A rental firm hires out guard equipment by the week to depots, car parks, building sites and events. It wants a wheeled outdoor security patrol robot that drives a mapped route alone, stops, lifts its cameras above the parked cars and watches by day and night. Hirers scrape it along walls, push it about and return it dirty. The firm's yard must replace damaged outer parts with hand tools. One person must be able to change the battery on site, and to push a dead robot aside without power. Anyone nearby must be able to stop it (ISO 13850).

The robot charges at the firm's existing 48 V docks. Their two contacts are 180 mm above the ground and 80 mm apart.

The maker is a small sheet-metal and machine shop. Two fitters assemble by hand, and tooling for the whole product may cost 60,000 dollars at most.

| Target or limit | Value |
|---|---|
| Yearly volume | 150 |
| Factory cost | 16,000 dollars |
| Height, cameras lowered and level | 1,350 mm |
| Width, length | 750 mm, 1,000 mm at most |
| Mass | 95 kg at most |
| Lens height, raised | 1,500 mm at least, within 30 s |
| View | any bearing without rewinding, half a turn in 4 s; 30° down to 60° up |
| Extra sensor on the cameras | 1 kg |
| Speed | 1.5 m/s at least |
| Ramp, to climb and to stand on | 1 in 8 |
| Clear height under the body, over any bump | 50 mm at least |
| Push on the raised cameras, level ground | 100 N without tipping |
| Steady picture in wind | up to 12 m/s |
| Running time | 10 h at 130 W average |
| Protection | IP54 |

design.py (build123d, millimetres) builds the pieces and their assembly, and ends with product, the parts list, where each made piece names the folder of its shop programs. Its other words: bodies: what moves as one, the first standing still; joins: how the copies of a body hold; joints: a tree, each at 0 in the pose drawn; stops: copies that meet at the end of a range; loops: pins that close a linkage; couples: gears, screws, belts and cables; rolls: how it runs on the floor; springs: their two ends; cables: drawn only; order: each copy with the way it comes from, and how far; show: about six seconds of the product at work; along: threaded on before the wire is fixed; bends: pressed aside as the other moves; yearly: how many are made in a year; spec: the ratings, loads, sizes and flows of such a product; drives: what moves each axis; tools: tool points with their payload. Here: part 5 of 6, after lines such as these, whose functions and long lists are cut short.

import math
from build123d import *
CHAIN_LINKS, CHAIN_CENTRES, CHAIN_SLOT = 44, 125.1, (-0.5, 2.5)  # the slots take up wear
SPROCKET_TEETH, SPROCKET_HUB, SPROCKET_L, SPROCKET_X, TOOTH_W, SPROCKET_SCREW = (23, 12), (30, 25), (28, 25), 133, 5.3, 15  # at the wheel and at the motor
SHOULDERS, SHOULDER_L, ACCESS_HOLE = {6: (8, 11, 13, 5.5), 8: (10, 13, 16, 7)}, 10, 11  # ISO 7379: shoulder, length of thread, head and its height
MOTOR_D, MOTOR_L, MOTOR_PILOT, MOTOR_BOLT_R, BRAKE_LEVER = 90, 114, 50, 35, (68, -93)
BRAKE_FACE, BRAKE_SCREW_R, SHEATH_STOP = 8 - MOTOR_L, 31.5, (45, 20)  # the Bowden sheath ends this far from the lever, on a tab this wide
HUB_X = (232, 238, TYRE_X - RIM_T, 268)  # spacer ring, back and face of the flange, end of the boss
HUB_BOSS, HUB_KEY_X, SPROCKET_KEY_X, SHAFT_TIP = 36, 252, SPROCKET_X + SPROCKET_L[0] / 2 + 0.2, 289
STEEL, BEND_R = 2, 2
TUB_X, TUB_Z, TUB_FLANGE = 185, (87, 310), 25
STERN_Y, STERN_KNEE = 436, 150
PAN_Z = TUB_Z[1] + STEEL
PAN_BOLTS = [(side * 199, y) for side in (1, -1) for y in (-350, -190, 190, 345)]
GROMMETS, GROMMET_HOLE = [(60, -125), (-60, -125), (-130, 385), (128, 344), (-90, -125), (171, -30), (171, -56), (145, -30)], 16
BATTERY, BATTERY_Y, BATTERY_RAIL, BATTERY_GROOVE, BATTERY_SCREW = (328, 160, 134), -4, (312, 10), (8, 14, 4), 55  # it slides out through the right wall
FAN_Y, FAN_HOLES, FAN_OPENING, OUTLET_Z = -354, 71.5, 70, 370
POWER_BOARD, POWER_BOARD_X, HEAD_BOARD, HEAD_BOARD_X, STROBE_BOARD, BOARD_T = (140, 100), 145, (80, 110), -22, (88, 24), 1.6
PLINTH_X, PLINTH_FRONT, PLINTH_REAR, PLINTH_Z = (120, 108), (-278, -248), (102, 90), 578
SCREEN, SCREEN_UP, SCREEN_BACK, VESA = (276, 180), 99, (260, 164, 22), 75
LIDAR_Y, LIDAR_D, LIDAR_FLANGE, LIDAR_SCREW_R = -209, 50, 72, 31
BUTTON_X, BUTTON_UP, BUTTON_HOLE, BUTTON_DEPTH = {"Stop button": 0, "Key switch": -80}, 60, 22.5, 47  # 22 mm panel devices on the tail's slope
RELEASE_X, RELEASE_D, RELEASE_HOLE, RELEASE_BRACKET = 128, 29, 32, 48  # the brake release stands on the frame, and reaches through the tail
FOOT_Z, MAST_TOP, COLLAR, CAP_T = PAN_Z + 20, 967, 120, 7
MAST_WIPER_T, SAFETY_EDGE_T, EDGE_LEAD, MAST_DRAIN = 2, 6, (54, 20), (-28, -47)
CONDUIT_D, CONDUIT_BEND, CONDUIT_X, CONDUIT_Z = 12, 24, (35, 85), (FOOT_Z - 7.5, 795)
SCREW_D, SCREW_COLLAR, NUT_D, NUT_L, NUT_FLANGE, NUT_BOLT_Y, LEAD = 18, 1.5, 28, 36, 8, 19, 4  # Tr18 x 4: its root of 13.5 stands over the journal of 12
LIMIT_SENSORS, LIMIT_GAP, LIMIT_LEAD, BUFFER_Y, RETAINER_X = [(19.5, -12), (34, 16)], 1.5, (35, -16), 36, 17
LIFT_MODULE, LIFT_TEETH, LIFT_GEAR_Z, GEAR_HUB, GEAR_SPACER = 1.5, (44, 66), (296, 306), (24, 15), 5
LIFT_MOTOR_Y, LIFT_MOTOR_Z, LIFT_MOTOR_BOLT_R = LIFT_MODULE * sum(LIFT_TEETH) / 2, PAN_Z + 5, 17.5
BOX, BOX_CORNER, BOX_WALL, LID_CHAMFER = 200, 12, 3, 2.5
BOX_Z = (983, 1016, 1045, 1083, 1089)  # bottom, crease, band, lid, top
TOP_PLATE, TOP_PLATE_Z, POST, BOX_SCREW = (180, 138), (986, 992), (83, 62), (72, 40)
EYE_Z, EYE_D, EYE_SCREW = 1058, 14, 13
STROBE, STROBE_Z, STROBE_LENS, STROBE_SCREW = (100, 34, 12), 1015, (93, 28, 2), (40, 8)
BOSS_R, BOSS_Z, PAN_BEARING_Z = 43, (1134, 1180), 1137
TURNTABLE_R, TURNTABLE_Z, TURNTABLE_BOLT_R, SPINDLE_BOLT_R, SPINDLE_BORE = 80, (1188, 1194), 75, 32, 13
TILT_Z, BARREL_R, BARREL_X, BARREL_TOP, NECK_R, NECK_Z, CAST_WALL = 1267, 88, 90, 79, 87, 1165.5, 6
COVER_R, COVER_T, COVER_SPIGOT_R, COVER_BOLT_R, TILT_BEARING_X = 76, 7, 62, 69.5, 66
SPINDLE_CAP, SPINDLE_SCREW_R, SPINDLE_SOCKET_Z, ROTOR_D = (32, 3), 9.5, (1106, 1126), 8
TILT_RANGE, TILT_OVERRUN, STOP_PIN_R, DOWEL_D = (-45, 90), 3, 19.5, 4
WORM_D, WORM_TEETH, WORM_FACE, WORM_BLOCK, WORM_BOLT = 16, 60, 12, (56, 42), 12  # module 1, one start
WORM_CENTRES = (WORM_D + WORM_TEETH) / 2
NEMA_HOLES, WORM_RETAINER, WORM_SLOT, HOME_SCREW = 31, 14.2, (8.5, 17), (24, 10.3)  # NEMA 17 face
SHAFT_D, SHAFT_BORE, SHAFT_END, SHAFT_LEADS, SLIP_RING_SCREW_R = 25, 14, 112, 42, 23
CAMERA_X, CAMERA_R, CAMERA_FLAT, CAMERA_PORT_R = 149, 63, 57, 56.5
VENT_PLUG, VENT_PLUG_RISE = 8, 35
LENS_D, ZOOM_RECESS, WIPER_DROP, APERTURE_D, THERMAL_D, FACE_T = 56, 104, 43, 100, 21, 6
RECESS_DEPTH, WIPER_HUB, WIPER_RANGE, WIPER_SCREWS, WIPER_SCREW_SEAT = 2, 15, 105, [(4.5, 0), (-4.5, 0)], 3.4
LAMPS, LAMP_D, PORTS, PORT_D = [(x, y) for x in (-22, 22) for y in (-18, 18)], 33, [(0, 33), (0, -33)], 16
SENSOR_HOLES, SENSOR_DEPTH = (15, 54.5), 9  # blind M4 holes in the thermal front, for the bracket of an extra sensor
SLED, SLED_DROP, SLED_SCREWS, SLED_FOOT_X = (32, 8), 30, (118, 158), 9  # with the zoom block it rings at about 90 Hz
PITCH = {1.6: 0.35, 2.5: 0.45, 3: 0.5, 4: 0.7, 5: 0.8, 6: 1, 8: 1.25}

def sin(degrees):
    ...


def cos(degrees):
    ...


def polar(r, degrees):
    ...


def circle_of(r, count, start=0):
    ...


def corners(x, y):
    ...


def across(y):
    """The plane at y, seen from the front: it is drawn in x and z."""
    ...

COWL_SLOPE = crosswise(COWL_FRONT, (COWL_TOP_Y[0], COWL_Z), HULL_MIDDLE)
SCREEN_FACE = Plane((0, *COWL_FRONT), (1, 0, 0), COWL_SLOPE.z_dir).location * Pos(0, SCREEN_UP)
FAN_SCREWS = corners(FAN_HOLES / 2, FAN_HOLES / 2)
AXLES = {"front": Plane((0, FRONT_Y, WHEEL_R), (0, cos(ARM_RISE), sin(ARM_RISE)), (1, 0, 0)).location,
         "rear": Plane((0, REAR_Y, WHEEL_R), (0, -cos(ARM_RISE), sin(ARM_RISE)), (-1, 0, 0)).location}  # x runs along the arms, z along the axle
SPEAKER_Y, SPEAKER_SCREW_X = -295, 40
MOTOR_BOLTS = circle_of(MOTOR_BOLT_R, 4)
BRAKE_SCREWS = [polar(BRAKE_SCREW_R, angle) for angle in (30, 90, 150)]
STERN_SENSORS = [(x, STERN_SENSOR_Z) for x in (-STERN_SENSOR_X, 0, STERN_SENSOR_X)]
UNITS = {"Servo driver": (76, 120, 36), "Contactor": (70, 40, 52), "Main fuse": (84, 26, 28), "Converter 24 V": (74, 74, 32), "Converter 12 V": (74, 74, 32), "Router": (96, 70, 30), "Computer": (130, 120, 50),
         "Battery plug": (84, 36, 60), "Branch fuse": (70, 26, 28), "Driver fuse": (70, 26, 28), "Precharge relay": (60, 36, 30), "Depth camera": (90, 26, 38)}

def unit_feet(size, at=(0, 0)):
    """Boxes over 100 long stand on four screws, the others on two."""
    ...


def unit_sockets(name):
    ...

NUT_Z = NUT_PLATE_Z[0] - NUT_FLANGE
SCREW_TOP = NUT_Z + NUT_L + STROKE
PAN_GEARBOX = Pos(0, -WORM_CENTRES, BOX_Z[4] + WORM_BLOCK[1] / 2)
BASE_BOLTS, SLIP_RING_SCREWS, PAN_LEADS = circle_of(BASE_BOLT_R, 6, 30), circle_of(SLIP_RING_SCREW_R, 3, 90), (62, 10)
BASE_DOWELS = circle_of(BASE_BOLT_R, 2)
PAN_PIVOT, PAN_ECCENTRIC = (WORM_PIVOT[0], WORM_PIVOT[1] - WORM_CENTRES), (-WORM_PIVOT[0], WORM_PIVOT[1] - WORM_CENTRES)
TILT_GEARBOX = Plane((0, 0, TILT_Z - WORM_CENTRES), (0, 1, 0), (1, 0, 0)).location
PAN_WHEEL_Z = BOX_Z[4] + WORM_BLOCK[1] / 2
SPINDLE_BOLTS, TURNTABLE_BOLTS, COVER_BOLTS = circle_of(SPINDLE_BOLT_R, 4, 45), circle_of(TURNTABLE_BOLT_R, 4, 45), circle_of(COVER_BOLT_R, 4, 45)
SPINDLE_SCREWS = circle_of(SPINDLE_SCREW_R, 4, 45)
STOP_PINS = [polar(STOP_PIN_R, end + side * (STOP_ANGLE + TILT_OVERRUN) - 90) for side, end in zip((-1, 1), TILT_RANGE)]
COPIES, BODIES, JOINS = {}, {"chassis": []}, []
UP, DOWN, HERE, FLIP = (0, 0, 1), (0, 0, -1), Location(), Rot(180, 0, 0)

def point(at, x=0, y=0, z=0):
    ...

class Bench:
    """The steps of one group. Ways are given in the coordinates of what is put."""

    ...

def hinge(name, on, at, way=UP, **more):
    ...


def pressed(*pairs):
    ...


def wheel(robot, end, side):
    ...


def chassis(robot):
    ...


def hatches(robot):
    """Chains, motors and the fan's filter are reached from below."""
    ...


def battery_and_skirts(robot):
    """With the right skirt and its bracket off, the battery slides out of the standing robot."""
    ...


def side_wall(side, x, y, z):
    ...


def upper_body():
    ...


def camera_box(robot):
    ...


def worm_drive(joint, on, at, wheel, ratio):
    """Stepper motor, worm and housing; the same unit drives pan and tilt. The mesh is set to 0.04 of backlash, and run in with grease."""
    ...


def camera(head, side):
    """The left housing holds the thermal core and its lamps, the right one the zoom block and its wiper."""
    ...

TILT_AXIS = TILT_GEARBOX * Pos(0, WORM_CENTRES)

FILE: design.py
def head():
    bench, group = Bench("pan-tilt head", "pan"), Bench("tilt shaft with wheel", "tilt")
    bench.put("Tee housing", Pos(0, 0, TILT_Z))
    shaft = group.put("Tilt shaft", TILT_AXIS)
    group.put("Cable bush", TILT_AXIS * side_wall(1, 15, 0, SHAFT_LEADS), press=shaft)
    group.key(6, 10, TILT_AXIS, SHAFT_D, -0.5)
    wheel = group.put("Worm wheel", TILT_AXIS, DOWN, 120)
    group.several("Stop pin", TILT_AXIS * Pos(0, 0, WORM_FACE / 2) * FLIP, [(x, -y) for x, y in STOP_PINS], press=wheel)
    group.put("Tilt spacer", TILT_AXIS * Pos(0, 0, -TILT_BEARING_X), DOWN, 110)
    seats = []
    for side in (1, -1):  # a sleeve reaches through the seal's empty seat, and bears on the inner ring as this is pressed on the shaft
        at, cover = side_wall(side, 0, 0, TILT_Z), Bench(f"tilt cover {side}", "pan")
        plate = cover.put("Tilt cover", at)
        rings = cover.bearing("6005", at * Pos(0, 0, TILT_BEARING_X), "tilt", "pan", DOWN)
        seats.append((at * Pos(0, 0, BARREL_X - 7), plate))
        pressed((rings[0], shaft), (rings[1], plate))
        bench.add(cover, (side, 0, 0), 50)
        bench.screws("Countersunk screw M4x12", at * Pos(0, 0, BARREL_X), COVER_BOLTS)
        if side > 0:
            bench.add(group, (-1, 0, 0), 210)
    for at, plate in seats:
        bench.put("Tilt seal", at, press=plate)  # over a thin fitting sleeve, which keeps its lip off the key seat
    group, low, posts = Bench("turntable", "pan"), Pos(0, 0, TURNTABLE_Z[0]), [(0, WORM_BOLT), (0, -WORM_BOLT)]
    group.put("Cable bush", Pos(0, 0, TURNTABLE_Z[1]), press=group.put("Turntable", low))
    group.several("Drive spacer", Pos(0, 0, TURNTABLE_Z[1]), posts)  # faced as a pair, to set the tilt mesh
    group.add(worm_drive("tilt", "pan", TILT_GEARBOX, wheel, WORM_TEETH), UP, 20)
    group.screws("Countersunk screw M5x30", low * FLIP, posts)
    spindle = group.put("Pan spindle", Pos(0, 0, PAN_WHEEL_Z), DOWN)
    group.screws("Countersunk screw M5x12", low * Pos(0, 0, -6) * FLIP, SPINDLE_BOLTS)
    socket = group.put("Spindle socket", Pos(0, 0, SPINDLE_SOCKET_Z[0]), DOWN, glue=spindle)  # the head's looms are laid to it while the turntable is still open
    bench.add(group, DOWN, 100)
    bench.screws("Button screw M5x12", low * FLIP, TURNTABLE_BOLTS)
    group = Bench("pan base with bearings", "lift")
    base = group.put("Pan base", Pos(0, 0, BOX_Z[4]))
    for k in range(2):
        rings = group.bearing("6008", Pos(0, 0, PAN_BEARING_Z + 15 * k), "pan", "lift", travel=50)
        pressed((rings[0], spindle), (rings[1], base))
    group.together([("Circlip 68", Pos(0, 0, PAN_BEARING_Z + 30), None)], in_place="opened")
    group.put("Pan seal", Pos(0, 0, BOSS_Z[1] - 8), press=base)
    bench.add(group, DOWN, 90)
    bench.put("Pan spacer", Pos(0, 0, PAN_WHEEL_Z + WORM_FACE / 2), DOWN, 50)
    bench.key(6, 10, Pos(0, 0, PAN_WHEEL_Z), SHAFT_D, 0.5)
    group, below = Bench("lid with pan drive", "lift"), Pos(0, 0, BOX_Z[3]) * FLIP
    lid = group.put("Box lid", Pos(0, 0, BOX_Z[3]))
    group.put("Cable bush", Pos(*PAN_LEADS, BOX_Z[4]), press=lid)
    group.several("Dowel", Pos(0, 0, BOX_Z[3]), [PAN_PIVOT, *BASE_DOWELS], 12, press=lid)
    group.put("Eccentric pin", Pos(*PAN_ECCENTRIC, BOX_Z[3]), UP, 12)  # a key turns it from below, with the base shut, to set the pan mesh; the housing's two screws then lock the setting
    group.several("Box post", below, corners(*POST))
    group.screws("Countersunk screw M5x16", Pos(0, 0, BOX_Z[4]), corners(*POST))
    group.add(worm_drive("pan", "lift", PAN_GEARBOX, "Worm wheel-2", -WORM_TEETH), UP, 20)
    group.screws("Cap screw M5x16", below, [(x, WORM_CENTRES) for x in (-WORM_BOLT, WORM_BOLT)])
    group.put("Worm wheel", Pos(0, 0, PAN_WHEEL_Z), (0, 1, 0), 25, "pan")
    bench.add(group, DOWN, 50)
    bench.screws("Cap screw M4x16", below, BASE_BOLTS, "lift")
    foot = Pos(0, 0, PAN_WHEEL_Z - WORM_FACE / 2) * FLIP
    bench.put("Spindle cap", foot)
    bench.screws("Cap screw M3x10", foot * Pos(0, 0, SPINDLE_CAP[1]), SPINDLE_SCREWS)
    rotor = bench.together([("Slip ring", Pos(0, 0, BOX_Z[3]), "lift"), ("Slip ring rotor", Pos(0, 0, BOX_Z[3]), None)], DOWN, 35)[1]
    pressed((rotor, socket))  # it plugs in, and is renewed from below
    bench.screws("Button screw M3x8", below * Pos(0, 0, 3), circle_of(SLIP_RING_SCREW_R, 3, -90), "lift")
    hinge("pan", "lift", Pos(0, 0, PAN_BEARING_Z + 15))
    hinge("tilt", "pan", TILT_AXIS, DOWN, range=list(TILT_RANGE))
    for side in (1, -1):
        camera(bench, side)
    return bench


def assemble():
    robot = Bench("robot")
    chassis(robot)
    robot.add(upper_body(), UP, 60)
    robot.screws("Cap screw M6x10", Pos(0, 0, TUB_Z[1] - STEEL) * FLIP, [(x, -y) for x, y in PAN_BOLTS])
    for end in AXLES:
        for side in (1, -1):
            wheel(robot, end, side)
    camera_box(robot)
    robot.add(head(), UP, 110)
    for post in corners(*POST):
        robot.several("Button screw M5x16", Pos(0, 0, TOP_PLATE_Z[0]) * FLIP, [post], 40, "lift")
    hatches(robot)
    battery_and_skirts(robot)
    return robot.steps


# ---------------------------------------------------------------- Cables

POWER_PLUGS = {"supply": (-50, -41), "lift motor": (-30, -41), "mast": (-4, -41), "router": (22, -41), "computer": (44, -41),
               "stop": (-52, 43), "key": (-39, 43), "fan": (-26, 43), "coil": (-13, 43), "left light": (0, 43), "right light": (13, 43), "left driver": (30, 43), "right driver": (50, 43), "precharge": (-64, 20), "release": (-64, -3), "front stop": (64, 20)}
HEAD_PLUGS = {"mast": (-2, -14), "slip ring": (-HEAD_BOARD_X, 0), "pan motor": (2, -49), "pan home": (20, -49), "upper limit": (34, -30), "lower limit": (20, 49),
              "left strobe": (34, 20), "right strobe": (-34, 12), "camera 0": (-18, -49), "camera 1": (34, 34), "camera 2": (-18, 49), "camera 3": (-34, -2), "safety edge": (34, -6)}


def cable(d, *way, finish="black rubber"):
    """A cable along a row of corners, each rounded to over three diameters. A body's name holds for the corners after it."""
    body, row, through = "chassis", [], []
    for step in way:
        body, row = (step, row) if isinstance(step, str) else (body, [*row, (body, Vector(step))])
    ways = [(b[1] - a[1]).normalized() for a, b in zip(row, row[1:])]
    for (body, at), before, after in zip(row, [ways[0], *ways], [*ways, ways[-1]]):
        setback = 3.2 * d * math.tan(math.radians(before.get_angle(after) / 2))
        for spot, heads in ((at - before * setback, before), (at + after * setback, after)) if setback > 0.01 else ((at, after),):
            through.append([body, [round(v, 2) for v in spot], [round(v, 4) for v in heads]])
    return {"d": d, "finish": finish, "through": through}


def socket(name, k, copy=0):
    return point(COPIES[name][copy], *unit_sockets(name)[k], UNITS[name][2])


def power_plug(name):
    return point(COPIES["Power board"][0], *POWER_PLUGS[name], BOARD_T)


def head_plug(name):
    return point(COPIES["Head board"][0], *HEAD_PLUGS[name], BOARD_T)


def rise(start, z, *via):
    """Up from a socket, and on at that height."""
    return [start, *((x, y, z) for x, y in (start[:2], *via))]


def hop(d, start, end, z, *via, body="chassis", **look):
    return cable(d, body, *rise(start, z, *via, end[:2]), end, **look)


def body_cables():
    gx, gy = GROMMETS[4]
    lidar, screen = (0, LIDAR_Y, PLINTH_Z - 38), point(SCREEN_FACE, 0, -68, -SCREEN_BACK[2])
    panel = lambda name, x=0, y=0, copy=-1: [point(COPIES[name][copy], x, y, -BUTTON_DEPTH - more) for more in (26, 0)]
    front_stop = panel("Stop button", copy=0)  # the nose's button is put first, the tail's last
    signals, (hx, hy), release = socket("Computer", 3), GROMMETS[6], panel("Brake release", 0, -14)
    for k, (finish, hole, onward) in enumerate((("red rubber", GROMMETS[5], socket("Contactor", 0)), ("black rubber", GROMMETS[7], socket("Driver fuse", 1)))):  # plus and return, 10 mm2 each
        fuse, z = socket("Main fuse", 4 - k), 400 + 8 * k
        yield cable(7, *rise(socket("Battery plug", 2 + k), 195), *rise((*hole, 280), z, (66, 130), (66, 290), fuse[:2]), fuse, finish=finish)
        yield hop(7, socket("Main fuse", 2 - k), onward, 414 - 8 * k, (-78, 300), (-78, -170), finish=finish)
    yield hop(7, socket("Contactor", 2), socket("Driver fuse", 2), 395, finish="red rubber")
    yield cable(4, *rise(power_plug("release"), release[0][2], (RELEASE_X, 300)), *release)
    yield cable(4, *rise(power_plug("front stop"), front_stop[0][2]), *front_stop)
    yield cable(4, *rise(socket("Battery plug", 0), 175, (hx + 2.5, hy)), (hx + 2.5, hy, 450), (85, 135, 450), (*signals[:2], 450), signals)
    yield cable(3, *rise(socket("Battery plug", 1), 185, (hx - 2.5, hy)), (hx - 2.5, hy, 444), (70, 135, 444), (-70, 310, 444), (-70, 310, 400), *panel("Key switch", 5, -10))
    yield hop(5, socket("Main fuse", 5), socket("Converter 24 V", 0), 390, (225, 362), (225, 90))
    yield hop(5, socket("Main fuse", 0), socket("Converter 12 V", 1), 375, (-30, 318), (-230, 318), (-230, 90))
    yield hop(5, socket("Converter 12 V", 0), socket("Branch fuse", 0), 385, (-242, 90), (-242, 330))
    yield hop(5, socket("Converter 24 V", 1), power_plug("supply"), 380)
    yield hop(4, power_plug("coil"), socket("Contactor", 1), 440, (110, -150))
    yield hop(3, power_plug("precharge"), socket("Precharge relay", 1), 432, (100, -140))
    yield hop(4, socket("Precharge relay", 0), socket("Contactor", 3), 420, (34, -225))
    yield hop(5, power_plug("lift motor"), (0, LIFT_MOTOR_Y, LIFT_MOTOR_Z + 118), 456)
    yield hop(4, power_plug("computer"), socket("Computer", 3, 1), 404)
    yield hop(5, power_plug("router"), socket("Router", 6), 420, (40, 130), (-90, 130))
    yield hop(3, socket("Branch fuse", 1), socket("Router", 0), 396, (-252, 340), (-252, -60))
    yield cable(5, *rise(socket("Router", 3), 430, lidar[:2]), lidar)
    yield cable(5, *rise(socket("Computer", 2), 446, (-90, -200), (0, -330)), (Vector(screen) - COWL_SLOPE.z_dir * 25), screen)
    yield cable(4, *rise(socket("Computer", 2, 1), 410, (gx, 100), (gx, gy)), (gx, gy, 262), (gx, -230, 240), (-50, SPEAKER_Y, 215), (-50, SPEAKER_Y, TUB_Z[0] + 90))
    yield cable(4, *rise(socket("Computer", 4), 424, (-100, -150), (-70, -310)), (-70, -370, 372), (*socket("Depth camera", 0)[:2], 372), socket("Depth camera", 0))
    yield cable(3, *rise(power_plug("fan"), 368, (200, -120), (200, -300), (75, FAN_Y)), (75, FAN_Y, PAN_Z + 12), (40, FAN_Y, PAN_Z + 12))
    for k, ((x, z), (u, v)) in enumerate(zip(STERN_SENSORS, circle_of(2.5, 3))):
        hole = (GROMMETS[2][0] + u, GROMMETS[2][1] + v)
        way = [(*hole, z)] if x < 0 else [(*hole, z + 8 * k), (x, hole[1], z + 8 * k)]
        yield cable(3, *rise(socket("Computer", 5 + k), 400 + 4 * k, hole), *way, (x, STERN_Y - 34, z), (x, STERN_Y - 20, z))
    for k, (side, name) in enumerate(((1, "left"), (-1, "right"))):
        motor, lever = point(AXLES["front"], CHAIN_CENTRES, 0, side * GROMMETS[0][0]), COPIES["Drive motor"][k] * Pos(0, *BRAKE_LEVER)
        switch, strip, hole = panel(("Stop button", "Key switch")[k]), COPIES["Light strip"][k], (GROMMETS[3][0] + 2.7 * side, GROMMETS[3][1])
        yield hop(10, socket("Driver fuse", 3 - 3 * k), socket("Servo driver", 1, k), 402)  # 2 x 4 mm2
        yield cable(8, *rise(socket("Servo driver", 2 * k, k), 385, GROMMETS[k]), (*GROMMETS[k], 250), f"front {name} arm", (*motor[:2], 250), (*motor[:2], motor[2] + MOTOR_D / 2))
        yield hop(5, power_plug(f"{name} driver"), socket("Servo driver", 2 - 2 * k, k), 426 + 7 * k, (150 - 25 * k, -110))
        yield cable(4, *rise(power_plug(("stop", "key")[k]), switch[0][2], (switch[0][0], 320)), *switch)
        yield cable(2.5, *rise(power_plug(f"{name} light"), 392 + 22 * k, (235 - 125 * k, -120), (side * 215, -320)), point(strip, 0, 0, 22), point(strip, 0, 0, 2))
        yield hop(4, socket("Branch fuse", 2 + k), socket("Computer", 0, k), 402)
        yield hop(5, socket("Computer", 1, k), socket("Router", 4 + k), 404 + 10 * k, (-130 + 20 * k, 60))
        antenna = point(COPIES["Antenna"][k], z=2)
        yield cable(2.5, *rise(socket("Router", 1 + k), 452, (-100 - 10 * k, 150), antenna[:2]), antenna)
        terminal = COPIES["Ring terminal"][k]
        yield cable(5, *rise(socket("Battery plug", 4 + k), 246, (90 + 10 * k, 80), (-side * 75, 330)), (-side * 75, 385, 225), point(terminal, 50, 0, 2.8), point(terminal, 15, 0, 2.8))
        x, adjuster = point(lever)[0], COPIES["Cable adjuster"][k]  # a Bowden cable: its sheath ends in the adjuster, and its wire goes on to the brake's lever
        yield cable(5, *panel("Brake release", 3 * side)[::-1], (*hole, 365), (*hole, 262), (x, 280, 262), (x, -50, 262), f"front {name} arm", point(adjuster, z=50), point(adjuster, z=10))
        yield cable(1.5, f"front {name} arm", point(adjuster, z=10), point(lever, -side * 6), finish="steel")


def mast_cable():
    """From the power board through the conduit; above the lead screw it is coiled, and stretches with the lift."""
    x, plug = CONDUIT_X[0], head_plug("mast")
    low = cable(7, *rise(power_plug("mast"), 385, (CONDUIT_X[1] + 30, 0)), (CONDUIT_X[1] + 30, 0, CONDUIT_Z[0]), (x, 0, CONDUIT_Z[0]), (x, 0, CONDUIT_Z[1]))
    high = cable(7, "lift", (x, 0, TOP_PLATE_Z[0] - 5), (x, 0, 1030), (*plug[:2], 1030), plug)
    coil = [["chassis" if k < 12 else "lift", [*(round(v, 2) for v in polar(27, 90 * k + 90)), CONDUIT_Z[1] + 45 + 5 * k], [round(cos(90 * k + 180), 4), round(sin(90 * k + 180), 4), 0.12]] for k in range(23)]
    return {**low, "through": low["through"] + coil + high["through"]}


def head_cables():
    on = lambda plug, z, *via: rise(head_plug(plug), z, *via)
    yield cable(6, "lift", head_plug("slip ring"), (0, 0, BOX_Z[3] - 30))
    yield cable(2.5, "lift", *on("safety edge", 1024, EDGE_LEAD), (*EDGE_LEAD, BOX_Z[0]))
    yield cable(2.5, "lift", *on("upper limit", 1020, LIMIT_LEAD), (*LIMIT_LEAD, FOOT_Z + 4), (LIMIT_SENSORS[0][0] - 1, LIMIT_SENSORS[0][1], FOOT_Z + 4), (LIMIT_SENSORS[0][0] - 1, LIMIT_SENSORS[0][1], NUT_Z + NUT_L - LIMIT_GAP - 30))
    yield cable(2.5, "lift", *on("lower limit", 1020, LIMIT_SENSORS[1]), (*LIMIT_SENSORS[1], FOOT_Z + LIMIT_GAP + 30))
    for k, (d, plug, end) in enumerate(((4, "pan motor", [(56, 0, PAN_WHEEL_Z), (56, WORM_BLOCK[1] / 2 - WORM_CENTRES, PAN_WHEEL_Z)]), (2, "pan home", [(45, -13, PAN_WHEEL_Z + 11), (28, -13, PAN_WHEEL_Z + 11)]))):
        hole = (PAN_LEADS[0], PAN_LEADS[1] - 1.5 + 4 * k)
        yield cable(d, "lift", *on(plug, 1040 + 6 * k, hole), (*hole, end[0][2]), *end)
    for k in range(4):
        yield cable(3, "lift", *on(f"camera {k}", 1034), (*polar(55, 90 * k - 90), EYE_Z), (*polar(BOX / 2 - BOX_WALL - 15, 90 * k - 90), EYE_Z))
    low, top = TURNTABLE_Z[1] + 9, SPINDLE_SOCKET_Z[1]
    yield cable(3, "pan", (-3.4, 0, top), (-3.4, 0, low), (-42, 0, low), (-42, 40, TILT_Z - WORM_CENTRES), (-WORM_BLOCK[1] / 2, 50, TILT_Z - WORM_CENTRES))
    yield cable(2, "pan", (3.6, 0, top), (3.6, 0, low - 2), (30, 0, low - 2), (30, 45, TILT_Z - 13), (11, 45, TILT_Z - 13), (11, 28, TILT_Z - 13))
    for side, name, back in ((1, "left", -18), (-1, "right", -4)):
        x, y, z = SHAFT_LEADS + 2.2 * side, 2.2 * side, TILT_Z
        yield cable(2.5, "lift", *on(f"{name} strobe", 1028, (side * 66, 0)), (side * 76, 0, STROBE_Z), (side * (BOX / 2 - 6), 0, STROBE_Z))
        yield cable(4, "pan", (0, y, top), (0, y, low), (x, y, low), (x, 45, low + 20), "tilt", (x, 45, z), (x, -2, z), (side * 128, 0, z), (side * 128, 35, z), (side * 158, 35, z), (side * 158, back, z))
    zoom, thermal = (across(0).location * Pos(side * CAMERA_X, TILT_Z) for side in (-1, 1))
    yield cable(2, "tilt", *(point(zoom, *p) for p in ((0, -WIPER_DROP, 72), (0, -WIPER_DROP, 10), (-29, -38, -15), (-29, -12, -20), (-18, -12, -10), (-18, -12, 4))))
    for x, y in LAMPS:
        yield cable(1.5, "tilt", *(point(thermal, *p) for p in ((x * 1.2, y * 0.6, 93), (x * 1.2, y * 0.6, 50), (math.copysign(17, x), y * 0.6, 50))))
    yield cable(1.5, "tilt", *(point(thermal, *p) for p in ((*PORTS[0], 93), (*PORTS[0], 50), (0, 17, 50))))
    yield cable(1.5, "tilt", point(thermal, 0, -30, 93), point(thermal, 0, -22, 76))


ORDER = assemble()


def made(folder, material, finish, **more):
    return {"folder": folder, "material": material, "finish": finish, **more}


def tapped(d, points, start, end, pitch=None, male=False):
    return [{"male": male, "d": d, "pitch": pitch or PITCH[d], "from": [x, y, start], "to": [x, y, end]} for x, y in points]


HUB_THREAD = tapped(16, [(0, 0)], HUB_X[3] + 2, SHAFT_TIP - 1, 1.5, True)
SPROCKET_THREAD = [{"male": False, "d": 4, "pitch": PITCH[4], "from": [9.3, 0, SPROCKET_SCREW], "to": [SPROCKET_HUB[1] / 2, 0, SPROCKET_SCREW]}]
BATTERY_THREADS = [{"male": False, "d": 6, "pitch": PITCH[6], "from": [-BATTERY[0] / 2, y, BATTERY[2] / 2], "to": [13 - BATTERY[0] / 2, y, BATTERY[2] / 2]} for y in (-BATTERY_SCREW, BATTERY_SCREW)]
SLED_THREADS = [{"male": False, "d": 3, "pitch": PITCH[3], "from": [0, -SLED_DROP, z], "to": [0, 6 - SLED_DROP, z]} for z in SLED_SCREWS]
PIECES = {
    "Tub": made("tub", "mild steel S235", "#1c1c1e paint"),
    "Sill": made("sill", "mild steel S235", "#1c1c1e paint"),
    "Corner facet": made("corner_facet", "mild steel S235", "#1c1c1e paint"),
    "Grille": made("grille", "mild steel S235", "#1c1c1e paint"),
    "Beam top": made("beam_top", "mild steel S235", "#1c1c1e paint"),
    "Front beam": made("front_beam", "mild steel S235", "#3c3c3e paint"),
    "Front neck": made("front_neck", "mild steel S235", "#1c1c1e paint"),
    "Stern panel": made("stern_panel", "mild steel S235", "#1c1c1e paint"),
    "Cross bar": made("cross_bar", "mild steel S235", "#1c1c1e paint"),
    "Floor hatch": made("floor_hatch", "mild steel S235", "#1c1c1e paint"),
    "Skirt bracket": made("skirt_bracket", "aluminium 5052-H32", "#1c1c1e paint"),
    "Skirt rail": made("skirt_rail", "aluminium 6063-T6", "aluminium"),
    "Rail lug": made("rail_lug", "aluminium 6063-T6", "aluminium"),
    "Battery rail": made("battery_rail", "acetal (POM)", "black plastic"),
    "Charge block": made("charge_block", "acetal (POM)", "black plastic"),
    "Charge strip": made("charge_strip", "copper", "nickel"),
    "Floor pan": made("floor_pan", "mild steel S235", "#1c1c1e paint"),
    "Left splash gusset": made("left_splash_gusset", "mild steel S235", "#1c1c1e paint"),
    "Right splash gusset": made("right_splash_gusset", "mild steel S235", "#1c1c1e paint"),
    "Frame post": made("frame_post", "mild steel S235", "#1c1c1e paint"),
    "Frame rail": made("frame_rail", "mild steel S235", "#1c1c1e paint"),
    "Frame cross tube": made("frame_cross_tube", "mild steel S235", "#1c1c1e paint"),
    "Tail bar": made("tail_bar", "mild steel S235", "#1c1c1e paint"),
    "Inner tail stay": made("inner_tail_stay", "mild steel S235", "#1c1c1e paint"),
    "Outer tail stay": made("outer_tail_stay", "mild steel S235", "#1c1c1e paint"),
    "Release bracket": made("release_bracket", "mild steel S235", "#1c1c1e paint"),
    "Mast brace": made("mast_brace", "aluminium 5052-H32", "aluminium"),
    "Electronics tray": made("electronics_tray", "aluminium 5052-H32", "aluminium"),
    "Power board": made("power_board", "FR4", "green plastic"),
    "Head board": made("head_board", "FR4", "green plastic"),
    "Strobe board": made("strobe_board", "FR4", "white plastic"),
    "Left side shell": made("left_side_shell", "ABS", "#e9edf6 paint"),
    "Right side shell": made("right_side_shell", "ABS", "#e9edf6 paint"),
    "Left skirt": made("left_skirt", "ABS", "#e9edf6 paint"),
    "Right skirt": made("right_skirt", "ABS", "#e9edf6 paint"),
    "Nose": made("nose", "ABS", "#343436 paint"),
    "Tail": made("tail", "ABS", "#343436 paint"),
    "Deck": made("deck", "ABS", "#343436 paint"),
    "Deck bearer": made("deck_bearer", "aluminium 6063-T6", "aluminium"),
    "Cowl": made("cowl", "ABS", "#e9edf6 paint"),
    "Left light guide": made("left_light_guide", "resin", "#10e6e0 plastic"),
    "Right light guide": made("right_light_guide", "resin", "#10e6e0 plastic"),
    "Nose insert": made("nose_insert", "PA12", "#343436 paint"),
    "Nose window": made("nose_window", "acrylic", "#2a2a2c plastic"),
    "Shell lug": made("shell_lug", "aluminium 6063-T6", "aluminium"),
    "Screen clamp": made("screen_clamp", "aluminium 5052-H32", "aluminium"),
    "Mast gasket": made("mast_gasket", "rubber EPDM", "black rubber"),
    "Arm plate": made("arm_plate", "aluminium 6061-T6", "aluminium"),
    "Motor plate": made("motor_plate", "aluminium 6061-T6", "aluminium"),
    "Left sheath stop": made("left_sheath_stop", "mild steel S235", "zinc steel"),
    "Right sheath stop": made("right_sheath_stop", "mild steel S235", "zinc steel"),
    "Pivot tube": made("pivot_tube", "aluminium 6061-T6", "aluminium"),
    "Pivot shaft": made("pivot_shaft", "alloy steel 42CrMo4", "zinc steel"),
    "Shock rod": made("shock_rod", "alloy steel 42CrMo4", "zinc steel"),
    "Arm tie": made("arm_tie", "steel C45", "zinc steel"),
    "Bearing housing": made("bearing_housing", "aluminium 6061-T6", "#1c1c1e anodised aluminium"),
    "Drive shaft": made("drive_shaft", "steel C45", "zinc steel", threads=HUB_THREAD),
    "Rear shaft": made("rear_shaft", "steel C45", "zinc steel", threads=HUB_THREAD),
    "Wheel hub": made("wheel_hub", "aluminium 6061-T6", "#1c1c1e anodised aluminium"),
    "Side baffle": made("side_baffle", "ABS", "black plastic"),
    "Rim half": made("rim_half", "steel DC01", "#141414 paint"),
    "Inner star": made("inner_star", "aluminium 6061-T6", "#1c1c1e anodised aluminium"),
    "Outer star": made("outer_star", "aluminium 6061-T6", "#1c1c1e anodised aluminium"),
    "Large roller": made("large_roller", "TPU", "black rubber"),
    "Small roller": made("small_roller", "TPU", "black rubber"),
    "Outer mast": made("outer_mast", "aluminium 6063-T6", "#77787c anodised aluminium"),
    "Inner mast": made("inner_mast", "aluminium 6063-T6", "anodised aluminium"),
    "Guide pad": made("guide_pad", "acetal (POM)", "white plastic"),
    "Sprung pad": made("sprung_pad", "acetal (POM)", "white plastic"),
    "Mast cap": made("mast_cap", "aluminium 6061-T6", "#77787c anodised aluminium"),
    "Mast wiper": made("mast_wiper", "rubber EPDM", "black rubber"),
    "Mast foot": made("mast_foot", "aluminium 6061-T6", "aluminium"),
    "Nut plate": made("nut_plate", "aluminium 6061-T6", "aluminium"),
    "Stop disc": made("stop_disc", "mild steel S235", "zinc steel"),
    "Screw steady": made("screw_steady", "acetal (POM)", "white plastic"),
    "Cable conduit": made("cable_conduit", "stainless steel 304", "stainless steel"),
    "Lift gear": made("lift_gear", "acetal (POM)", "white plastic"),
    "Lift pinion": made("lift_pinion", "aluminium 6061-T6", "anodised aluminium"),
    "Box tub": made("box_tub", "PA12", "#e9edf6 paint"),
    "Box trim": made("box_trim", "PA12", "#141414 paint"),
    "Box band": made("box_band", "PA12", "#141414 paint"),
    "Strobe housing": made("strobe_housing", "PA12", "black plastic"),
    "Red strobe lens": made("strobe_lens", "acrylic", "#e01020 plastic"),
    "Blue strobe lens": made("strobe_lens", "acrylic", "#1040e8 plastic"),
    "Mast top plate": made("mast_top_plate", "aluminium 6061-T6", "aluminium"),
    "Box post": made("box_post", "aluminium 6061-T6", "aluminium"),
    "Box lid": made("box_lid", "aluminium 6061-T6", "#e9edf6 paint"),
    "Pan base": made("pan_base", "aluminium A356", "#e9edf6 paint"),
    "Pan spindle": made("pan_spindle", "stainless steel 303", "stainless steel"),
    "Spindle cap": made("spindle_cap", "mild steel S235", "zinc steel"),
    "Pan spacer": made("pan_spacer", "aluminium 6061-T6", "aluminium"),
    "Turntable": made("turntable", "aluminium 6061-T6", "aluminium"),
    "Tee housing": made("tee_housing", "aluminium A356", "#e9edf6 paint"),
    "Tilt cover": made("tilt_cover", "aluminium 6061-T6", "#e9edf6 paint"),
    "Tilt shaft": made("tilt_shaft", "stainless steel 303", "stainless steel"),
    "Tilt spacer": made("tilt_spacer", "aluminium 6061-T6", "aluminium"),
    "Worm": made("worm", "steel C45", "steel"),
    "Worm wheel": made("worm_wheel", "phosphor bronze", "bronze"),
    "Worm housing": made("worm_housing", "aluminium 6061-T6", "aluminium"),
    "Bearing plate": made("bearing_plate", "mild steel S235", "zinc steel"),
    "Camera tube": made("camera_tube", "aluminium 6063-T6", "#e9edf6 paint"),
    "Camera hub": made("camera_hub", "aluminium 6061-T6", "aluminium"),
    "Zoom front": made("zoom_front", "aluminium 6061-T6", "#e9edf6 paint"),
    "Thermal front": made("thermal_front", "aluminium 6061-T6", "#e9edf6 paint", threads=tapped(4, corners(*SENSOR_HOLES), 0, -SENSOR_DEPTH)),
    "Aperture plate": made("aperture_plate", "aluminium 6061-T6", "#141414 anodised aluminium"),
    "Camera back": made("camera_back", "aluminium 6061-T6", "#e9edf6 paint"),
    "Camera sled": made("camera_sled", "aluminium 6061-T6", "aluminium"),
    "Left sunshield": made("left_sunshield", "aluminium 5052-H32", "#e9edf6 paint"),
    "Right sunshield": made("right_sunshield", "aluminium 5052-H32", "#e9edf6 paint"),
    "Wiper arm": made("wiper_arm", "PA12", "#e9edf6 paint"),
    "Tyre": {"bought": "pneumatic tyre 4.10/3.50-4, block tread, 135 kg", "material": "rubber NR", "finish": "black rubber", "grams": 900},
    "Inner tube": {"bought": "inner tube for a 4 inch rim, with bent car valve", "material": "rubber NR", "finish": "black rubber", "grams": 190, "flexible": True},
    "Drive motor": {"bought": "sealed geared servo motor 48 V 400 W, 10:1 planetary gearbox, 24 V spring brake 1.3 N m with hand release, 1024-line encoder", "material": "aluminium", "finish": "black paint", "grams": 2430, "threads": tapped(5, MOTOR_BOLTS, 0, -10) + tapped(4, BRAKE_SCREWS, BRAKE_FACE, BRAKE_FACE + 8)},
    "Drive motor shaft": {"bought": "sealed geared servo motor 48 V 400 W, 10:1 planetary gearbox, 24 V spring brake 1.3 N m with hand release, 1024-line encoder", "material": "steel", "finish": "steel"},
    "Motor sprocket": {"bought": "sprocket 06B-1, 12 teeth, bore 14, keyway and set screw, hardened teeth", "material": "steel C45", "finish": "steel", "threads": SPROCKET_THREAD},
    "Wheel sprocket": {"bought": "sprocket 06B-1, 23 teeth, bore 16, keyway, hardened teeth", "material": "steel C45", "finish": "steel"},
    "Drive chain": {"bought": "roller chain 06B-1, simplex, 44 pitches with connecting link, nickel plated, lubricated for life", "material": "steel", "finish": "nickel", "grams": 172},
    "Sprocket washer": {"bought": "large washer DIN 440, 6.6 x 22 x 2", "material": "steel", "finish": "zinc steel"},
    "Shock body": {"bought": "coil-over shock absorber 140 long, spring 5 x 36, free length 76, 42 N/mm", "material": "aluminium", "finish": "black paint", "grams": 110},
    "Shock piston": {"bought": "coil-over shock absorber 140 long, spring 5 x 36, free length 76, 42 N/mm", "material": "steel", "finish": "chrome", "grams": 80},
    "Shock spring": {"bought": "coil-over shock absorber 140 long, spring 5 x 36, free length 76, 42 N/mm", "material": "spring steel", "finish": "red paint", "grams": 105},
    "Shock spacer": {"bought": "spacer sleeve 12.2 x 16 x 19", "material": "steel", "finish": "zinc steel"},
    "Pivot bush": {"bought": "flanged plain bush 16 x 18 x 17", "material": "acetal (POM)", "finish": "grey plastic"},
    "Roller bush": {"bought": "plain sleeve bush 6 x 8 x 32", "material": "acetal (POM)", "finish": "grey plastic"},
    "Small roller bush": {"bought": "plain sleeve bush 5 x 9 x 17", "material": "acetal (POM)", "finish": "grey plastic"},
    "Large roller pin": {"bought": "stainless dowel pin 6 x 45", "material": "stainless steel 303", "finish": "stainless steel"},
    "Small roller pin": {"bought": "stainless dowel pin 5 x 26", "material": "stainless steel 303", "finish": "stainless steel"},
    "Hub washer": {"bought": "ISO7089 M16", "finish": "blackened steel"},
    "Hub spacer": {"bought": "ground spacer ring 20 x 27 x 6", "material": "steel C45", "finish": "zinc steel"},
    "Hub nut": {"bought": "nylon-insert lock nut DIN 985, M16 x 1.5", "material": "steel", "finish": "blackened steel", "threads": tapped(16, [(0, 0)], 0, 16, 1.5)},
    "Lock nut M5": {"bought": "ISO7040 M5", "finish": "blackened steel"},
    "Sensor nut": {"bought": "ISO4035 M8x1"},
    "Thin nut M6": {"bought": "ISO4035 M6"},
    "Cable adjuster": {"bought": "Bowden cable adjuster M6 x 25, for a 5 mm sheath", "material": "brass", "finish": "nickel", "threads": tapped(6, [(0, 0)], 8, -17, male=True)},
    "Wedge lock washer": {"bought": "wedge lock washer pair M6, 6.5 x 10.8 x 1.8", "material": "steel", "finish": "zinc steel"},
    "Sealing washer": {"bought": "stainless sealing washer with bonded EPDM face, 5.3 x 16 x 2", "material": "stainless steel 304", "finish": "stainless steel"},
    "Contact spacer": {"bought": "spacer sleeve 5.3 x 10 x 5", "material": "brass", "finish": "nickel"},
    "Ring terminal": {"bought": "insulated ring lug M5 for 6 mm2 wire", "material": "copper", "finish": "tin", "grams": 1.6},
    "Nut M5": {"bought": "ISO4032 M5"},
    "Weld nut M8": {"bought": "hexagon weld nut DIN 929 M8", "material": "mild steel S235", "finish": "steel", "threads": tapped(8, [(0, 0)], 0, 6.5)},
    "Clinch nut M6": {"bought": "CLINCH M6"},
    "Clinch nut M5": {"bought": "CLINCH M5"},
    "Clinch standoff": {"bought": "STANDOFF M3x10"},
    "Board standoff": {"bought": "hexagon standoff M3 x 8, male and female", "material": "brass", "finish": "brass", "threads": tapped(3, [(0, 0)], 8, 2) + tapped(3, [(0, 0)], 0, -6, male=True)},
    "Lock nut KM1": {"bought": "slotted lock nut KM1, M12 x 1", "material": "steel", "finish": "steel", "threads": tapped(12, [(0, 0)], 0, 4, 1)},
    "Panel nut": {"bought": "fixing ring M22 x 1.5", "material": "PA6", "finish": "black plastic", "threads": tapped(22, [(0, 0)], 0, 6, 1.5)},
    "Bearing 608 inner ring": {"bought": "BEARING 608"},
    "Bearing 608 outer ring": {"bought": "BEARING 608"},
    "Bearing 6001 inner ring": {"bought": "BEARING 6001"},
    "Bearing 6001 outer ring": {"bought": "BEARING 6001"},
    "Bearing 6004 inner ring": {"bought": "BEARING 6004"},
    "Bearing 6004 outer ring": {"bought": "BEARING 6004"},
    "Bearing 6005 inner ring": {"bought": "BEARING 6005"},
    "Bearing 6005 outer ring": {"bought": "BEARING 6005"},
    "Bearing 6008 inner ring": {"bought": "sealed ball bearing 6008-2RS, 40 x 68 x 15", "material": "bearing steel 100Cr6", "finish": "steel", "grams": 70},
    "Bearing 6008 outer ring": {"bought": "sealed ball bearing 6008-2RS, 40 x 68 x 15", "material": "bearing steel 100Cr6", "finish": "steel", "grams": 120},
    "Circlip 42": {"bought": "internal circlip DIN 472, 42 x 1.75", "material": "spring steel", "finish": "blackened steel", "flexible": True},
    "Circlip 68": {"bought": "internal circlip DIN 472, 68 x 2.5", "material": "spring steel", "finish": "blackened steel", "flexible": True},
    "Tilt seal": {"bought": "shaft seal 25 x 40 x 7", "material": "rubber NBR", "finish": "black rubber"},
    "Pan seal": {"bought": "shaft seal 50 x 72 x 8", "material": "rubber NBR", "finish": "black rubber"},
    "Hub seal": {"bought": "ORING 25x4.5", "material": "rubber EPDM", "finish": "black rubber"},
    "Vent plug": {"bought": "membrane vent plug M8 with seal, IP67", "material": "PA6", "finish": "grey plastic", "threads": tapped(VENT_PLUG, [(0, 0)], 0, -7, male=True)},
    "Key 4x12": {"bought": "parallel key DIN 6885 A 4 x 4 x 12", "material": "steel C45", "finish": "steel"},
    "Key 5x20": {"bought": "parallel key DIN 6885 A 5 x 5 x 20", "material": "steel C45", "finish": "steel"},

    "Key 5x25": {"bought": "parallel key DIN 6885 A 5 x 5 x 25", "material": "steel C45", "finish": "steel"},
    "Key 6x10": {"bought": "parallel key DIN 6885 A 6 x 6 x 10", "material": "steel C45", "finish": "steel"},
    "Key 6x20": {"bought": "parallel key DIN 6885 A 6 x 6 x 20", "material": "steel C45", "finish": "steel"},
    "Dowel": {"bought": "ISO2338 4x10"},
    "Stop pin": {"bought": "ISO2338 4x20"},
    "Eccentric pin": {"bought": "eccentric adjusting pin 6 and 4, throw 0.5, with collar and hexagon socket", "material": "stainless steel 303", "finish": "stainless steel"},
    "Worm washer": {"bought": "large washer ISO 7093, 4.3 x 12 x 1", "material": "stainless steel 304", "finish": "stainless steel"},
    "Grommet": {"bought": "push-in rubber grommet, hole 16, bore 12, panel 2", "material": "rubber EPDM", "finish": "black rubber"},
    "Blanking plug": {"bought": "rubber blanking plug, hole 11, panel 2", "material": "rubber EPDM", "finish": "black rubber"},
    "Conduit bush": {"bought": "cable bush for a 10 mm bore", "material": "TPE", "finish": "black rubber"},
    "Cable bush": {"bought": "cable bush for a 12 mm hole", "material": "TPE", "finish": "black rubber"},
    "Tray mount": {"bought": "rubber buffer 15 x 15, two M4 tapped ends", "material": "rubber NR", "finish": "black rubber", "grams": 8, "threads": tapped(4, [(0, 0)], 0, 6) + tapped(4, [(0, 0)], 15, 9)},
    "Lift buffer": {"bought": "rubber buffer 15 x 15, one M4 stud", "material": "rubber NR", "finish": "black rubber", "grams": 7, "threads": tapped(4, [(0, 0)], 0, -10, male=True)},
    "Battery": {"bought": "sealed lithium battery pack 48 V 30 Ah, IP65, with protection, thermistor, CAN, wake input and fused charging port", "material": "aluminium", "finish": "blue paint", "grams": 15000, "threads": BATTERY_THREADS},
    "Battery plug": {"bought": "sealed floating drawer connector 80 A, IP67 when mated, with charging and signal contacts", "material": "PBT-GF30", "finish": "black plastic", "grams": 90, "threads": tapped(4, unit_feet(UNITS["Battery plug"]), 0, 8)},
    "Side tape": {"bought": "self-adhesive EPDM foam tape 3 x 8, cut to length", "material": "foam", "finish": "black rubber"},
    "Floor tape": {"bought": "self-adhesive EPDM foam tape 3 x 8, cut to length", "material": "foam", "finish": "black rubber"},
    "Tail tape": {"bought": "self-adhesive EPDM foam tape 3 x 3, cut to length", "material": "foam", "finish": "black rubber"},
    "Lid tape": {"bought": "self-adhesive EPDM foam tape 3 x 3, cut to length", "material": "foam", "finish": "black rubber"},
    "Left brow tape": {"bought": "self-adhesive EPDM foam tape 2 x 10, cut to length", "material": "foam", "finish": "black rubber"},
    "Right brow tape": {"bought": "self-adhesive EPDM foam tape 2 x 10, cut to length", "material": "foam", "finish": "black rubber"},
    "Haunch tape": {"bought": "self-adhesive EPDM foam tape 2 x 10, cut to length", "material": "foam", "finish": "black rubber"},
    "Cowl lip tape": {"bought": "self-adhesive EPDM foam tape 6 x 12, cut to length", "material": "foam", "finish": "black rubber"},
    "Release seal": {"bought": "self-adhesive EPDM foam ring 30 x 44 x 4.5", "material": "foam", "finish": "black rubber"},
    "Servo driver": {"bought": "servo driver 48 V 15 A rated, 30 A peak, CAN, safe torque off", "material": "aluminium", "finish": "dark grey paint", "grams": 380, "threads": tapped(4, unit_feet(UNITS["Servo driver"]), 0, 8)},
    "Contactor": {"bought": "contactor 48 V 80 A, 24 V coil, with mirror contact", "material": "aluminium", "finish": "black plastic", "grams": 260, "threads": tapped(4, unit_feet(UNITS["Contactor"]), 0, 8)},
    "Precharge relay": {"bought": "precharge relay 48 V with 22 ohm 50 W resistor, 24 V coil", "material": "aluminium", "finish": "black plastic", "grams": 90, "threads": tapped(4, unit_feet(UNITS["Precharge relay"]), 0, 8)},
    "Main fuse": {"bought": "fuse box 58 V with one 60 A and two 10 A fuses and a return bar, for 10 mm2 wire", "material": "aluminium", "finish": "black plastic", "grams": 90, "threads": tapped(4, unit_feet(UNITS["Main fuse"]), 0, 8)},
    "Branch fuse": {"bought": "fuse box 32 V with three 5 A fuses", "material": "aluminium", "finish": "black plastic", "grams": 70, "threads": tapped(4, unit_feet(UNITS["Branch fuse"]), 0, 8)},
    "Driver fuse": {"bought": "fuse box 58 V with two 30 A fuses and a return bar, for 10 mm2 wire", "material": "aluminium", "finish": "black plastic", "grams": 70, "threads": tapped(4, unit_feet(UNITS["Driver fuse"]), 0, 8)},
    "Converter 24 V": {"bought": "converter 48 V to 24 V, 10 A", "material": "aluminium", "finish": "aluminium", "grams": 300, "threads": tapped(4, unit_feet(UNITS["Converter 24 V"]), 0, 8)},
    "Converter 12 V": {"bought": "converter 48 V to 12 V, 15 A", "material": "aluminium", "finish": "aluminium", "grams": 300, "threads": tapped(4, unit_feet(UNITS["Converter 12 V"]), 0, 8)},
    "Router": {"bought": "4G and Wi-Fi router with Ethernet switch, 12 V 6 W", "material": "aluminium", "finish": "dark grey paint", "grams": 260, "threads": tapped(4, unit_feet(UNITS["Router"]), 0, 8)},
    "Computer": {"bought": "passively cooled computer 12 V 20 W", "material": "aluminium", "finish": "dark grey paint", "grams": 900, "threads": tapped(4, unit_feet(UNITS["Computer"]), 0, 8)},
    "Antenna": {"bought": "adhesive 4G and Wi-Fi antenna", "material": "FR4", "finish": "black plastic", "grams": 10},
    "Speaker": {"bought": "active weatherproof speaker 12 V 15 W", "material": "ABS", "finish": "black plastic", "grams": 450, "threads": tapped(4, [(SPEAKER_SCREW_X, 0), (-SPEAKER_SCREW_X, 0)], 0, 8)},
    "Fan": {"bought": "fan 80 x 25, 24 V 2 W, with M5 inserts", "material": "PBT-GF30", "finish": "black plastic", "grams": 85, "threads": tapped(5, FAN_SCREWS, 0, 25)},
    "Fan filter": {"bought": "fan filter 80 x 80, IP54, slotted guard with an air-permeable mat", "material": "ABS", "finish": "black plastic", "grams": 18},
    "Grille mat": {"bought": "air-permeable filter mat 4 thick, cut to 190 x 56", "material": "foam", "finish": "black rubber"},
    "Screen": {"bought": "13 inch touch screen module with bezel gasket, 12 V 10 W", "material": "glass", "finish": "#0c1a3c plastic", "grams": 1100, "threads": tapped(4, corners(VESA / 2, VESA / 2), -SCREEN_BACK[2], 8 - SCREEN_BACK[2])},
    "Lidar": {"bought": "dome lidar 360 degrees with flange gasket, 12 V 7 W", "material": "aluminium", "finish": "#0a0a0a plastic", "grams": 265, "threads": tapped(3, circle_of(LIDAR_SCREW_R, 3, 90), 0, 3)},
    "Depth camera": {"bought": "infrared stereo depth camera, USB, 5 V 2 W", "material": "aluminium", "finish": "#0a0a0a plastic", "grams": 90, "threads": tapped(4, unit_feet(UNITS["Depth camera"]), 0, 8)},
    "Ultrasonic sensor": {"bought": "sealed ultrasonic range sensor M22, with flange gasket, 5 V", "material": "PBT-GF30", "finish": "black plastic", "grams": 15, "threads": tapped(22, [(0, 0)], 0, -20, 1.5, True)},
    "Dock sensor": {"bought": "sealed infrared dock receiver M22, with flange gasket, 5 V", "material": "PC", "finish": "black plastic", "grams": 12, "threads": tapped(22, [(0, 0)], 0, -20, 1.5, True)},
    "Light strip": {"bought": "LED strip 24 V 1.5 W, cyan", "material": "FR4", "finish": "white plastic", "grams": 4},
    "Stop button": {"bought": "mushroom stop button for a 22.5 hole, 40 head, latching, two NC blocks, IP65", "material": "PA6", "finish": "red plastic", "grams": 28, "threads": tapped(22, [(0, 0)], 0, -13, 1.5, True)},
    "Stop button contacts": {"bought": "mushroom stop button for a 22.5 hole, 40 head, latching, two NC blocks, IP65", "material": "PA6", "finish": "grey plastic", "grams": 28},
    "Key switch": {"bought": "key switch for a 22.5 hole, off and on, two NO blocks, IP65", "material": "zinc", "finish": "chrome", "grams": 36, "threads": tapped(22, [(0, 0)], 0, -13, 1.5, True)},
    "Key switch contacts": {"bought": "key switch for a 22.5 hole, off and on, two NO blocks, IP65", "material": "PA6", "finish": "grey plastic", "grams": 28},
    "Brake release": {"bought": "key-locked pull control for a 22.5 hole, latching, with two Bowden cables and two positive-opening NC blocks, IP65", "material": "zinc", "finish": "yellow paint", "grams": 140, "threads": tapped(22, [(0, 0)], 0, -13, 1.5, True)},
    "Brake release contacts": {"bought": "key-locked pull control for a 22.5 hole, latching, with two Bowden cables and two positive-opening NC blocks, IP65", "material": "PA6", "finish": "grey plastic", "grams": 28},
    "Lead screw": {"bought": "trapezoidal lead screw Tr18 x 4, rolled, with machined ends and bronze flange nut", "material": "steel C45", "finish": "steel", "grams": 760, "threads": tapped(6, [(0, 0)], SCREW_TOP, SCREW_TOP - 14) + tapped(12, [(0, 0)], LIFT_GEAR_Z[0] + 1, LIFT_GEAR_Z[0] - 7, 1, True)},
    "Lead nut": {"bought": "trapezoidal lead screw Tr18 x 4, rolled, with machined ends and bronze flange nut", "material": "phosphor bronze", "finish": "bronze", "grams": 180},
    "Thrust collar": {"bought": "hardened spacer ring 12 x 17 x 1.5", "material": "bearing steel 100Cr6", "finish": "ground steel"},
    "Gear spacer": {"bought": "ground spacer ring 12 x 17 x 5", "material": "steel C45", "finish": "zinc steel"},
    "Steady sleeve": {"bought": "spacer sleeve 6.2 x 12 x 11", "material": "stainless steel 303", "finish": "stainless steel"},
    "Steady washer": {"bought": "large washer DIN 440, 6.6 x 22 x 2", "material": "steel", "finish": "zinc steel"},
    "Pad spring": {"bought": "stainless wave spring 19 x 24, free height 3.5, 70 N at 2", "material": "stainless spring steel 301", "finish": "stainless steel", "grams": 0.6, "flexible": True},
    "Lift motor": {"bought": "planetary gear motor 42 mm, 24 V, 420 rpm, 0.8 N m, Hall encoder", "material": "steel", "finish": "zinc steel", "grams": 620, "threads": tapped(4, circle_of(LIFT_MOTOR_BOLT_R, 4, 45), 0, -8)},
    "Lift motor shaft": {"bought": "planetary gear motor 42 mm, 24 V, 420 rpm, 0.8 N m, Hall encoder", "material": "steel", "finish": "steel", "grams": 12},
    "Limit sensor": {"bought": "inductive proximity sensor M8 x 1, range 3 on all metals, 24 V", "material": "brass", "finish": "nickel", "grams": 12, "threads": tapped(8, [(0, 0)], 15, -15, 1, True)},
    "Safety edge": {"bought": "miniature pressure-sensitive safety edge 6 high, made up as a frame, trips at 25 N, 8k2 end resistor", "material": "rubber EPDM", "finish": "black rubber", "grams": 25},
    "Stepper motor": {"bought": "hybrid stepper motor 42 x 38, 1.5 A, D shaft 5, 0.42 N m", "material": "aluminium", "finish": "black paint", "grams": 276, "threads": tapped(3, corners(NEMA_HOLES / 2, NEMA_HOLES / 2), 0, -4.5)},
    "Stepper shaft": {"bought": "hybrid stepper motor 42 x 38, 1.5 A, D shaft 5, 0.42 N m", "material": "stainless steel 303", "finish": "ground steel", "grams": 4},
    "Home sensor": {"bought": "reflective optical sensor 5 V", "material": "PC", "finish": "black plastic", "grams": 2},
    "Drive spacer": {"bought": "spacer sleeve 5.3 x 10 x 14", "material": "aluminium", "finish": "aluminium"},
    "Shield buffer": {"bought": "self-adhesive silicone buffer 8 x 19", "material": "silicone", "finish": "white rubber"},
    "Shield spacer": {"bought": "spacer sleeve 3.2 x 8 x 3", "material": "PA6", "finish": "white plastic"},
    "Slip ring": {"bought": "capsule slip ring 22 mm, 24 ways, 2 A, with Ethernet pairs and plug-in rotor", "material": "PC", "finish": "black plastic", "grams": 30},
    "Slip ring rotor": {"bought": "capsule slip ring 22 mm, 24 ways, 2 A, with Ethernet pairs and plug-in rotor", "material": "PC", "finish": "black plastic", "grams": 8},
    "Spindle socket": {"bought": "keyed round socket for the slip ring, 24 ways, 13 x 20", "material": "PBT-GF30", "finish": "black plastic", "grams": 4},
    "Surround camera": {"bought": "wide-angle board camera 12 V 1 W", "material": "FR4", "finish": "#0a0a0a plastic", "grams": 15},
    "Zoom block": {"bought": "zoom camera block 2 MP, 30x, 12 V 5 W", "material": "aluminium", "finish": "#0a0a0a plastic", "grams": 290, "threads": SLED_THREADS},
    "Thermal core": {"bought": "thermal camera core 640 x 480 with 19 mm lens, 12 V 2 W", "material": "aluminium", "finish": "#0a0a0a plastic", "grams": 140, "threads": SLED_THREADS},
    "Zoom window": {"bought": "optical glass window 56 x 2", "material": "glass", "finish": "#0a0a0a glass"},
    "Germanium window": {"bought": "germanium window 20.8 x 2", "material": "glass", "finish": "#0a0a0a glass", "grams": 4},
    "Infrared lamp": {"bought": "infrared LED lamp with lens, 12 V 2 W", "material": "PC", "finish": "#0a0a0a plastic", "grams": 12},
    "Light sensor": {"bought": "low-light sensor with lens, 12 V", "material": "PC", "finish": "#0a0a0a plastic", "grams": 4},
    "Wiper motor": {"bought": "micro gear motor N20, 12 V, 100 rpm, encoder", "material": "steel", "finish": "zinc steel", "grams": 9, "threads": tapped(1.6, WIPER_SCREWS, 0, -2)},
    "Wiper motor shaft": {"bought": "micro gear motor N20, 12 V, 100 rpm, encoder", "material": "steel", "finish": "steel"},
    "Wiper blade": {"bought": "wiper rubber strip, lip 0.6", "material": "rubber EPDM", "finish": "black rubber"},
    "Wiper felt": {"bought": "greased felt ring 12.5 x 15 x 1", "material": "felt", "finish": "black rubber"},
    "Button screw M3x6": {"bought": "ISO7380 M3x6", "material": "stainless steel 304", "finish": "stainless steel"},
    "Button screw M3x8": {"bought": "ISO7380 M3x8", "material": "stainless steel 304", "finish": "stainless steel"},
    "Button screw M3x10": {"bought": "ISO7380 M3x10", "material": "stainless steel 304", "finish": "stainless steel"},
    "Button screw M3x12": {"bought": "ISO7380 M3x12", "material": "stainless steel 304", "finish": "stainless steel"},
    "Button screw M4x6": {"bought": "ISO7380 M4x6", "material": "stainless steel 304", "finish": "stainless steel"},
    "Button screw M4x8": {"bought": "ISO7380 M4x8", "material": "stainless steel 304", "finish": "stainless steel"},
    "Button screw M4x10": {"bought": "ISO7380 M4x10", "material": "stainless steel 304", "finish": "stainless steel"},
    "Button screw M5x8": {"bought": "ISO7380 M5x8", "finish": "blackened steel"},
    "Button screw M5x10": {"bought": "ISO7380 M5x10", "finish": "blackened steel"},
    "Button screw M5x12": {"bought": "ISO7380 M5x12", "finish": "blackened steel"},
    "Button screw M5x16": {"bought": "ISO7380 M5x16", "finish": "blackened steel"},
    "Button screw M5x20": {"bought": "ISO7380 M5x20", "finish": "blackened steel"},
    "Button screw M6x10": {"bought": "ISO7380 M6x10", "finish": "blackened steel"},
    "Button screw M6x12": {"bought": "ISO7380 M6x12", "finish": "blackened steel"},
    "Button screw M6x16": {"bought": "ISO7380 M6x16", "finish": "blackened steel"},
    "Button screw M6x20": {"bought": "ISO7380 M6x20", "finish": "blackened steel"},
    "Button screw M6x30": {"bought": "ISO7380 M6x30", "finish": "blackened steel"},
    "Cap screw M1.6x4": {"bought": "ISO4762 M1.6x4", "material": "stainless steel 304", "finish": "stainless steel"},
    "Cap screw M3x10": {"bought": "ISO4762 M3x10", "material": "stainless steel 304", "finish": "stainless steel"},
    "Cap screw M3x30": {"bought": "ISO4762 M3x30", "material": "stainless steel 304", "finish": "stainless steel"},
    "Cap screw M3x35": {"bought": "ISO4762 M3x35", "material": "stainless steel 304", "finish": "stainless steel"},
    "Cap screw M4x16": {"bought": "ISO4762 M4x16", "material": "stainless steel 304", "finish": "stainless steel"},
    "Cap screw M5x16": {"bought": "ISO4762 M5x16", "material": "stainless steel 304", "finish": "stainless steel"},
    "Cap screw M5x25": {"bought": "ISO4762 M5x25", "material": "stainless steel 304", "finish": "stainless steel"},
    "Cap screw M6x10": {"bought": "ISO4762 M6x10", "material": "stainless steel 304", "finish": "stainless steel"},
    "Cap screw M6x16": {"bought": "ISO4762 M6x16", "material": "stainless steel 304", "finish": "stainless steel"},
    "Cap screw M6x20": {"bought": "ISO4762 M6x20", "material": "stainless steel 304", "finish": "stainless steel"},
    "Cap screw M8x30": {"bought": "ISO4762 M8x30", "material": "stainless steel 304", "finish": "stainless steel"},
    "Shoulder screw M6": {"bought": "shoulder screw ISO 7379, 8 x 10, M6, 12.9", "material": "alloy steel 42CrMo4", "finish": "zinc steel", "threads": tapped(6, [(0, 0)], -SHOULDER_L, -SHOULDER_L - SHOULDERS[6][1], male=True)},
    "Shoulder screw M8": {"bought": "shoulder screw ISO 7379, 10 x 10, M8, 12.9", "material": "alloy steel 42CrMo4", "finish": "zinc steel", "threads": tapped(8, [(0, 0)], -SHOULDER_L, -SHOULDER_L - SHOULDERS[8][1], male=True)},
    "Countersunk screw M3x16": {"bought": "ISO10642 M3x16", "material": "stainless steel 304", "finish": "stainless steel"},
    "Countersunk screw M4x12": {"bought": "ISO10642 M4x12", "material": "stainless steel 304", "finish": "stainless steel"},
    "Countersunk screw M4x16": {"bought": "ISO10642 M4x16", "material": "stainless steel 304", "finish": "stainless steel"},
    "Countersunk screw M5x12": {"bought": "ISO10642 M5x12", "material": "stainless steel 304", "finish": "stainless steel"},
    "Countersunk screw M5x16": {"bought": "ISO10642 M5x16", "material": "stainless steel 304", "finish": "stainless steel"},
    "Countersunk screw M5x20": {"bought": "ISO10642 M5x20", "material": "stainless steel 304", "finish": "stainless steel"},
    "Countersunk screw M5x30": {"bought": "ISO10642 M5x30", "material": "stainless steel 304", "finish": "stainless steel"},
    "Countersunk screw M5x35": {"bought": "ISO10642 M5x35", "material": "stainless steel 304", "finish": "stainless steel"},
    "Set screw M3x4": {"bought": "ISO4026 M3x4", "material": "stainless steel 304", "finish": "stainless steel"},
    "Set screw M4x6": {"bought": "ISO4026 M4x6", "material": "stainless steel 304", "finish": "stainless steel"},
    "Set screw M5x10": {"bought": "ISO4026 M5x10", "material": "stainless steel 304", "finish": "stainless steel"},
    "Tapping screw 2.2x6.5": {"bought": "TAPPING 2.2x6.5", "material": "stainless steel 304", "finish": "stainless steel"},
    "Tapping screw 2.9x9.5": {"bought": "TAPPING 2.9x9.5", "material": "stainless steel 304", "finish": "stainless steel"},
    "Wheel bolt M6x12": {"bought": "ISO4017 M6x12", "finish": "blackened steel"},
    "Wheel bolt M6x25": {"bought": "ISO4017 M6x25", "finish": "blackened steel"},
}
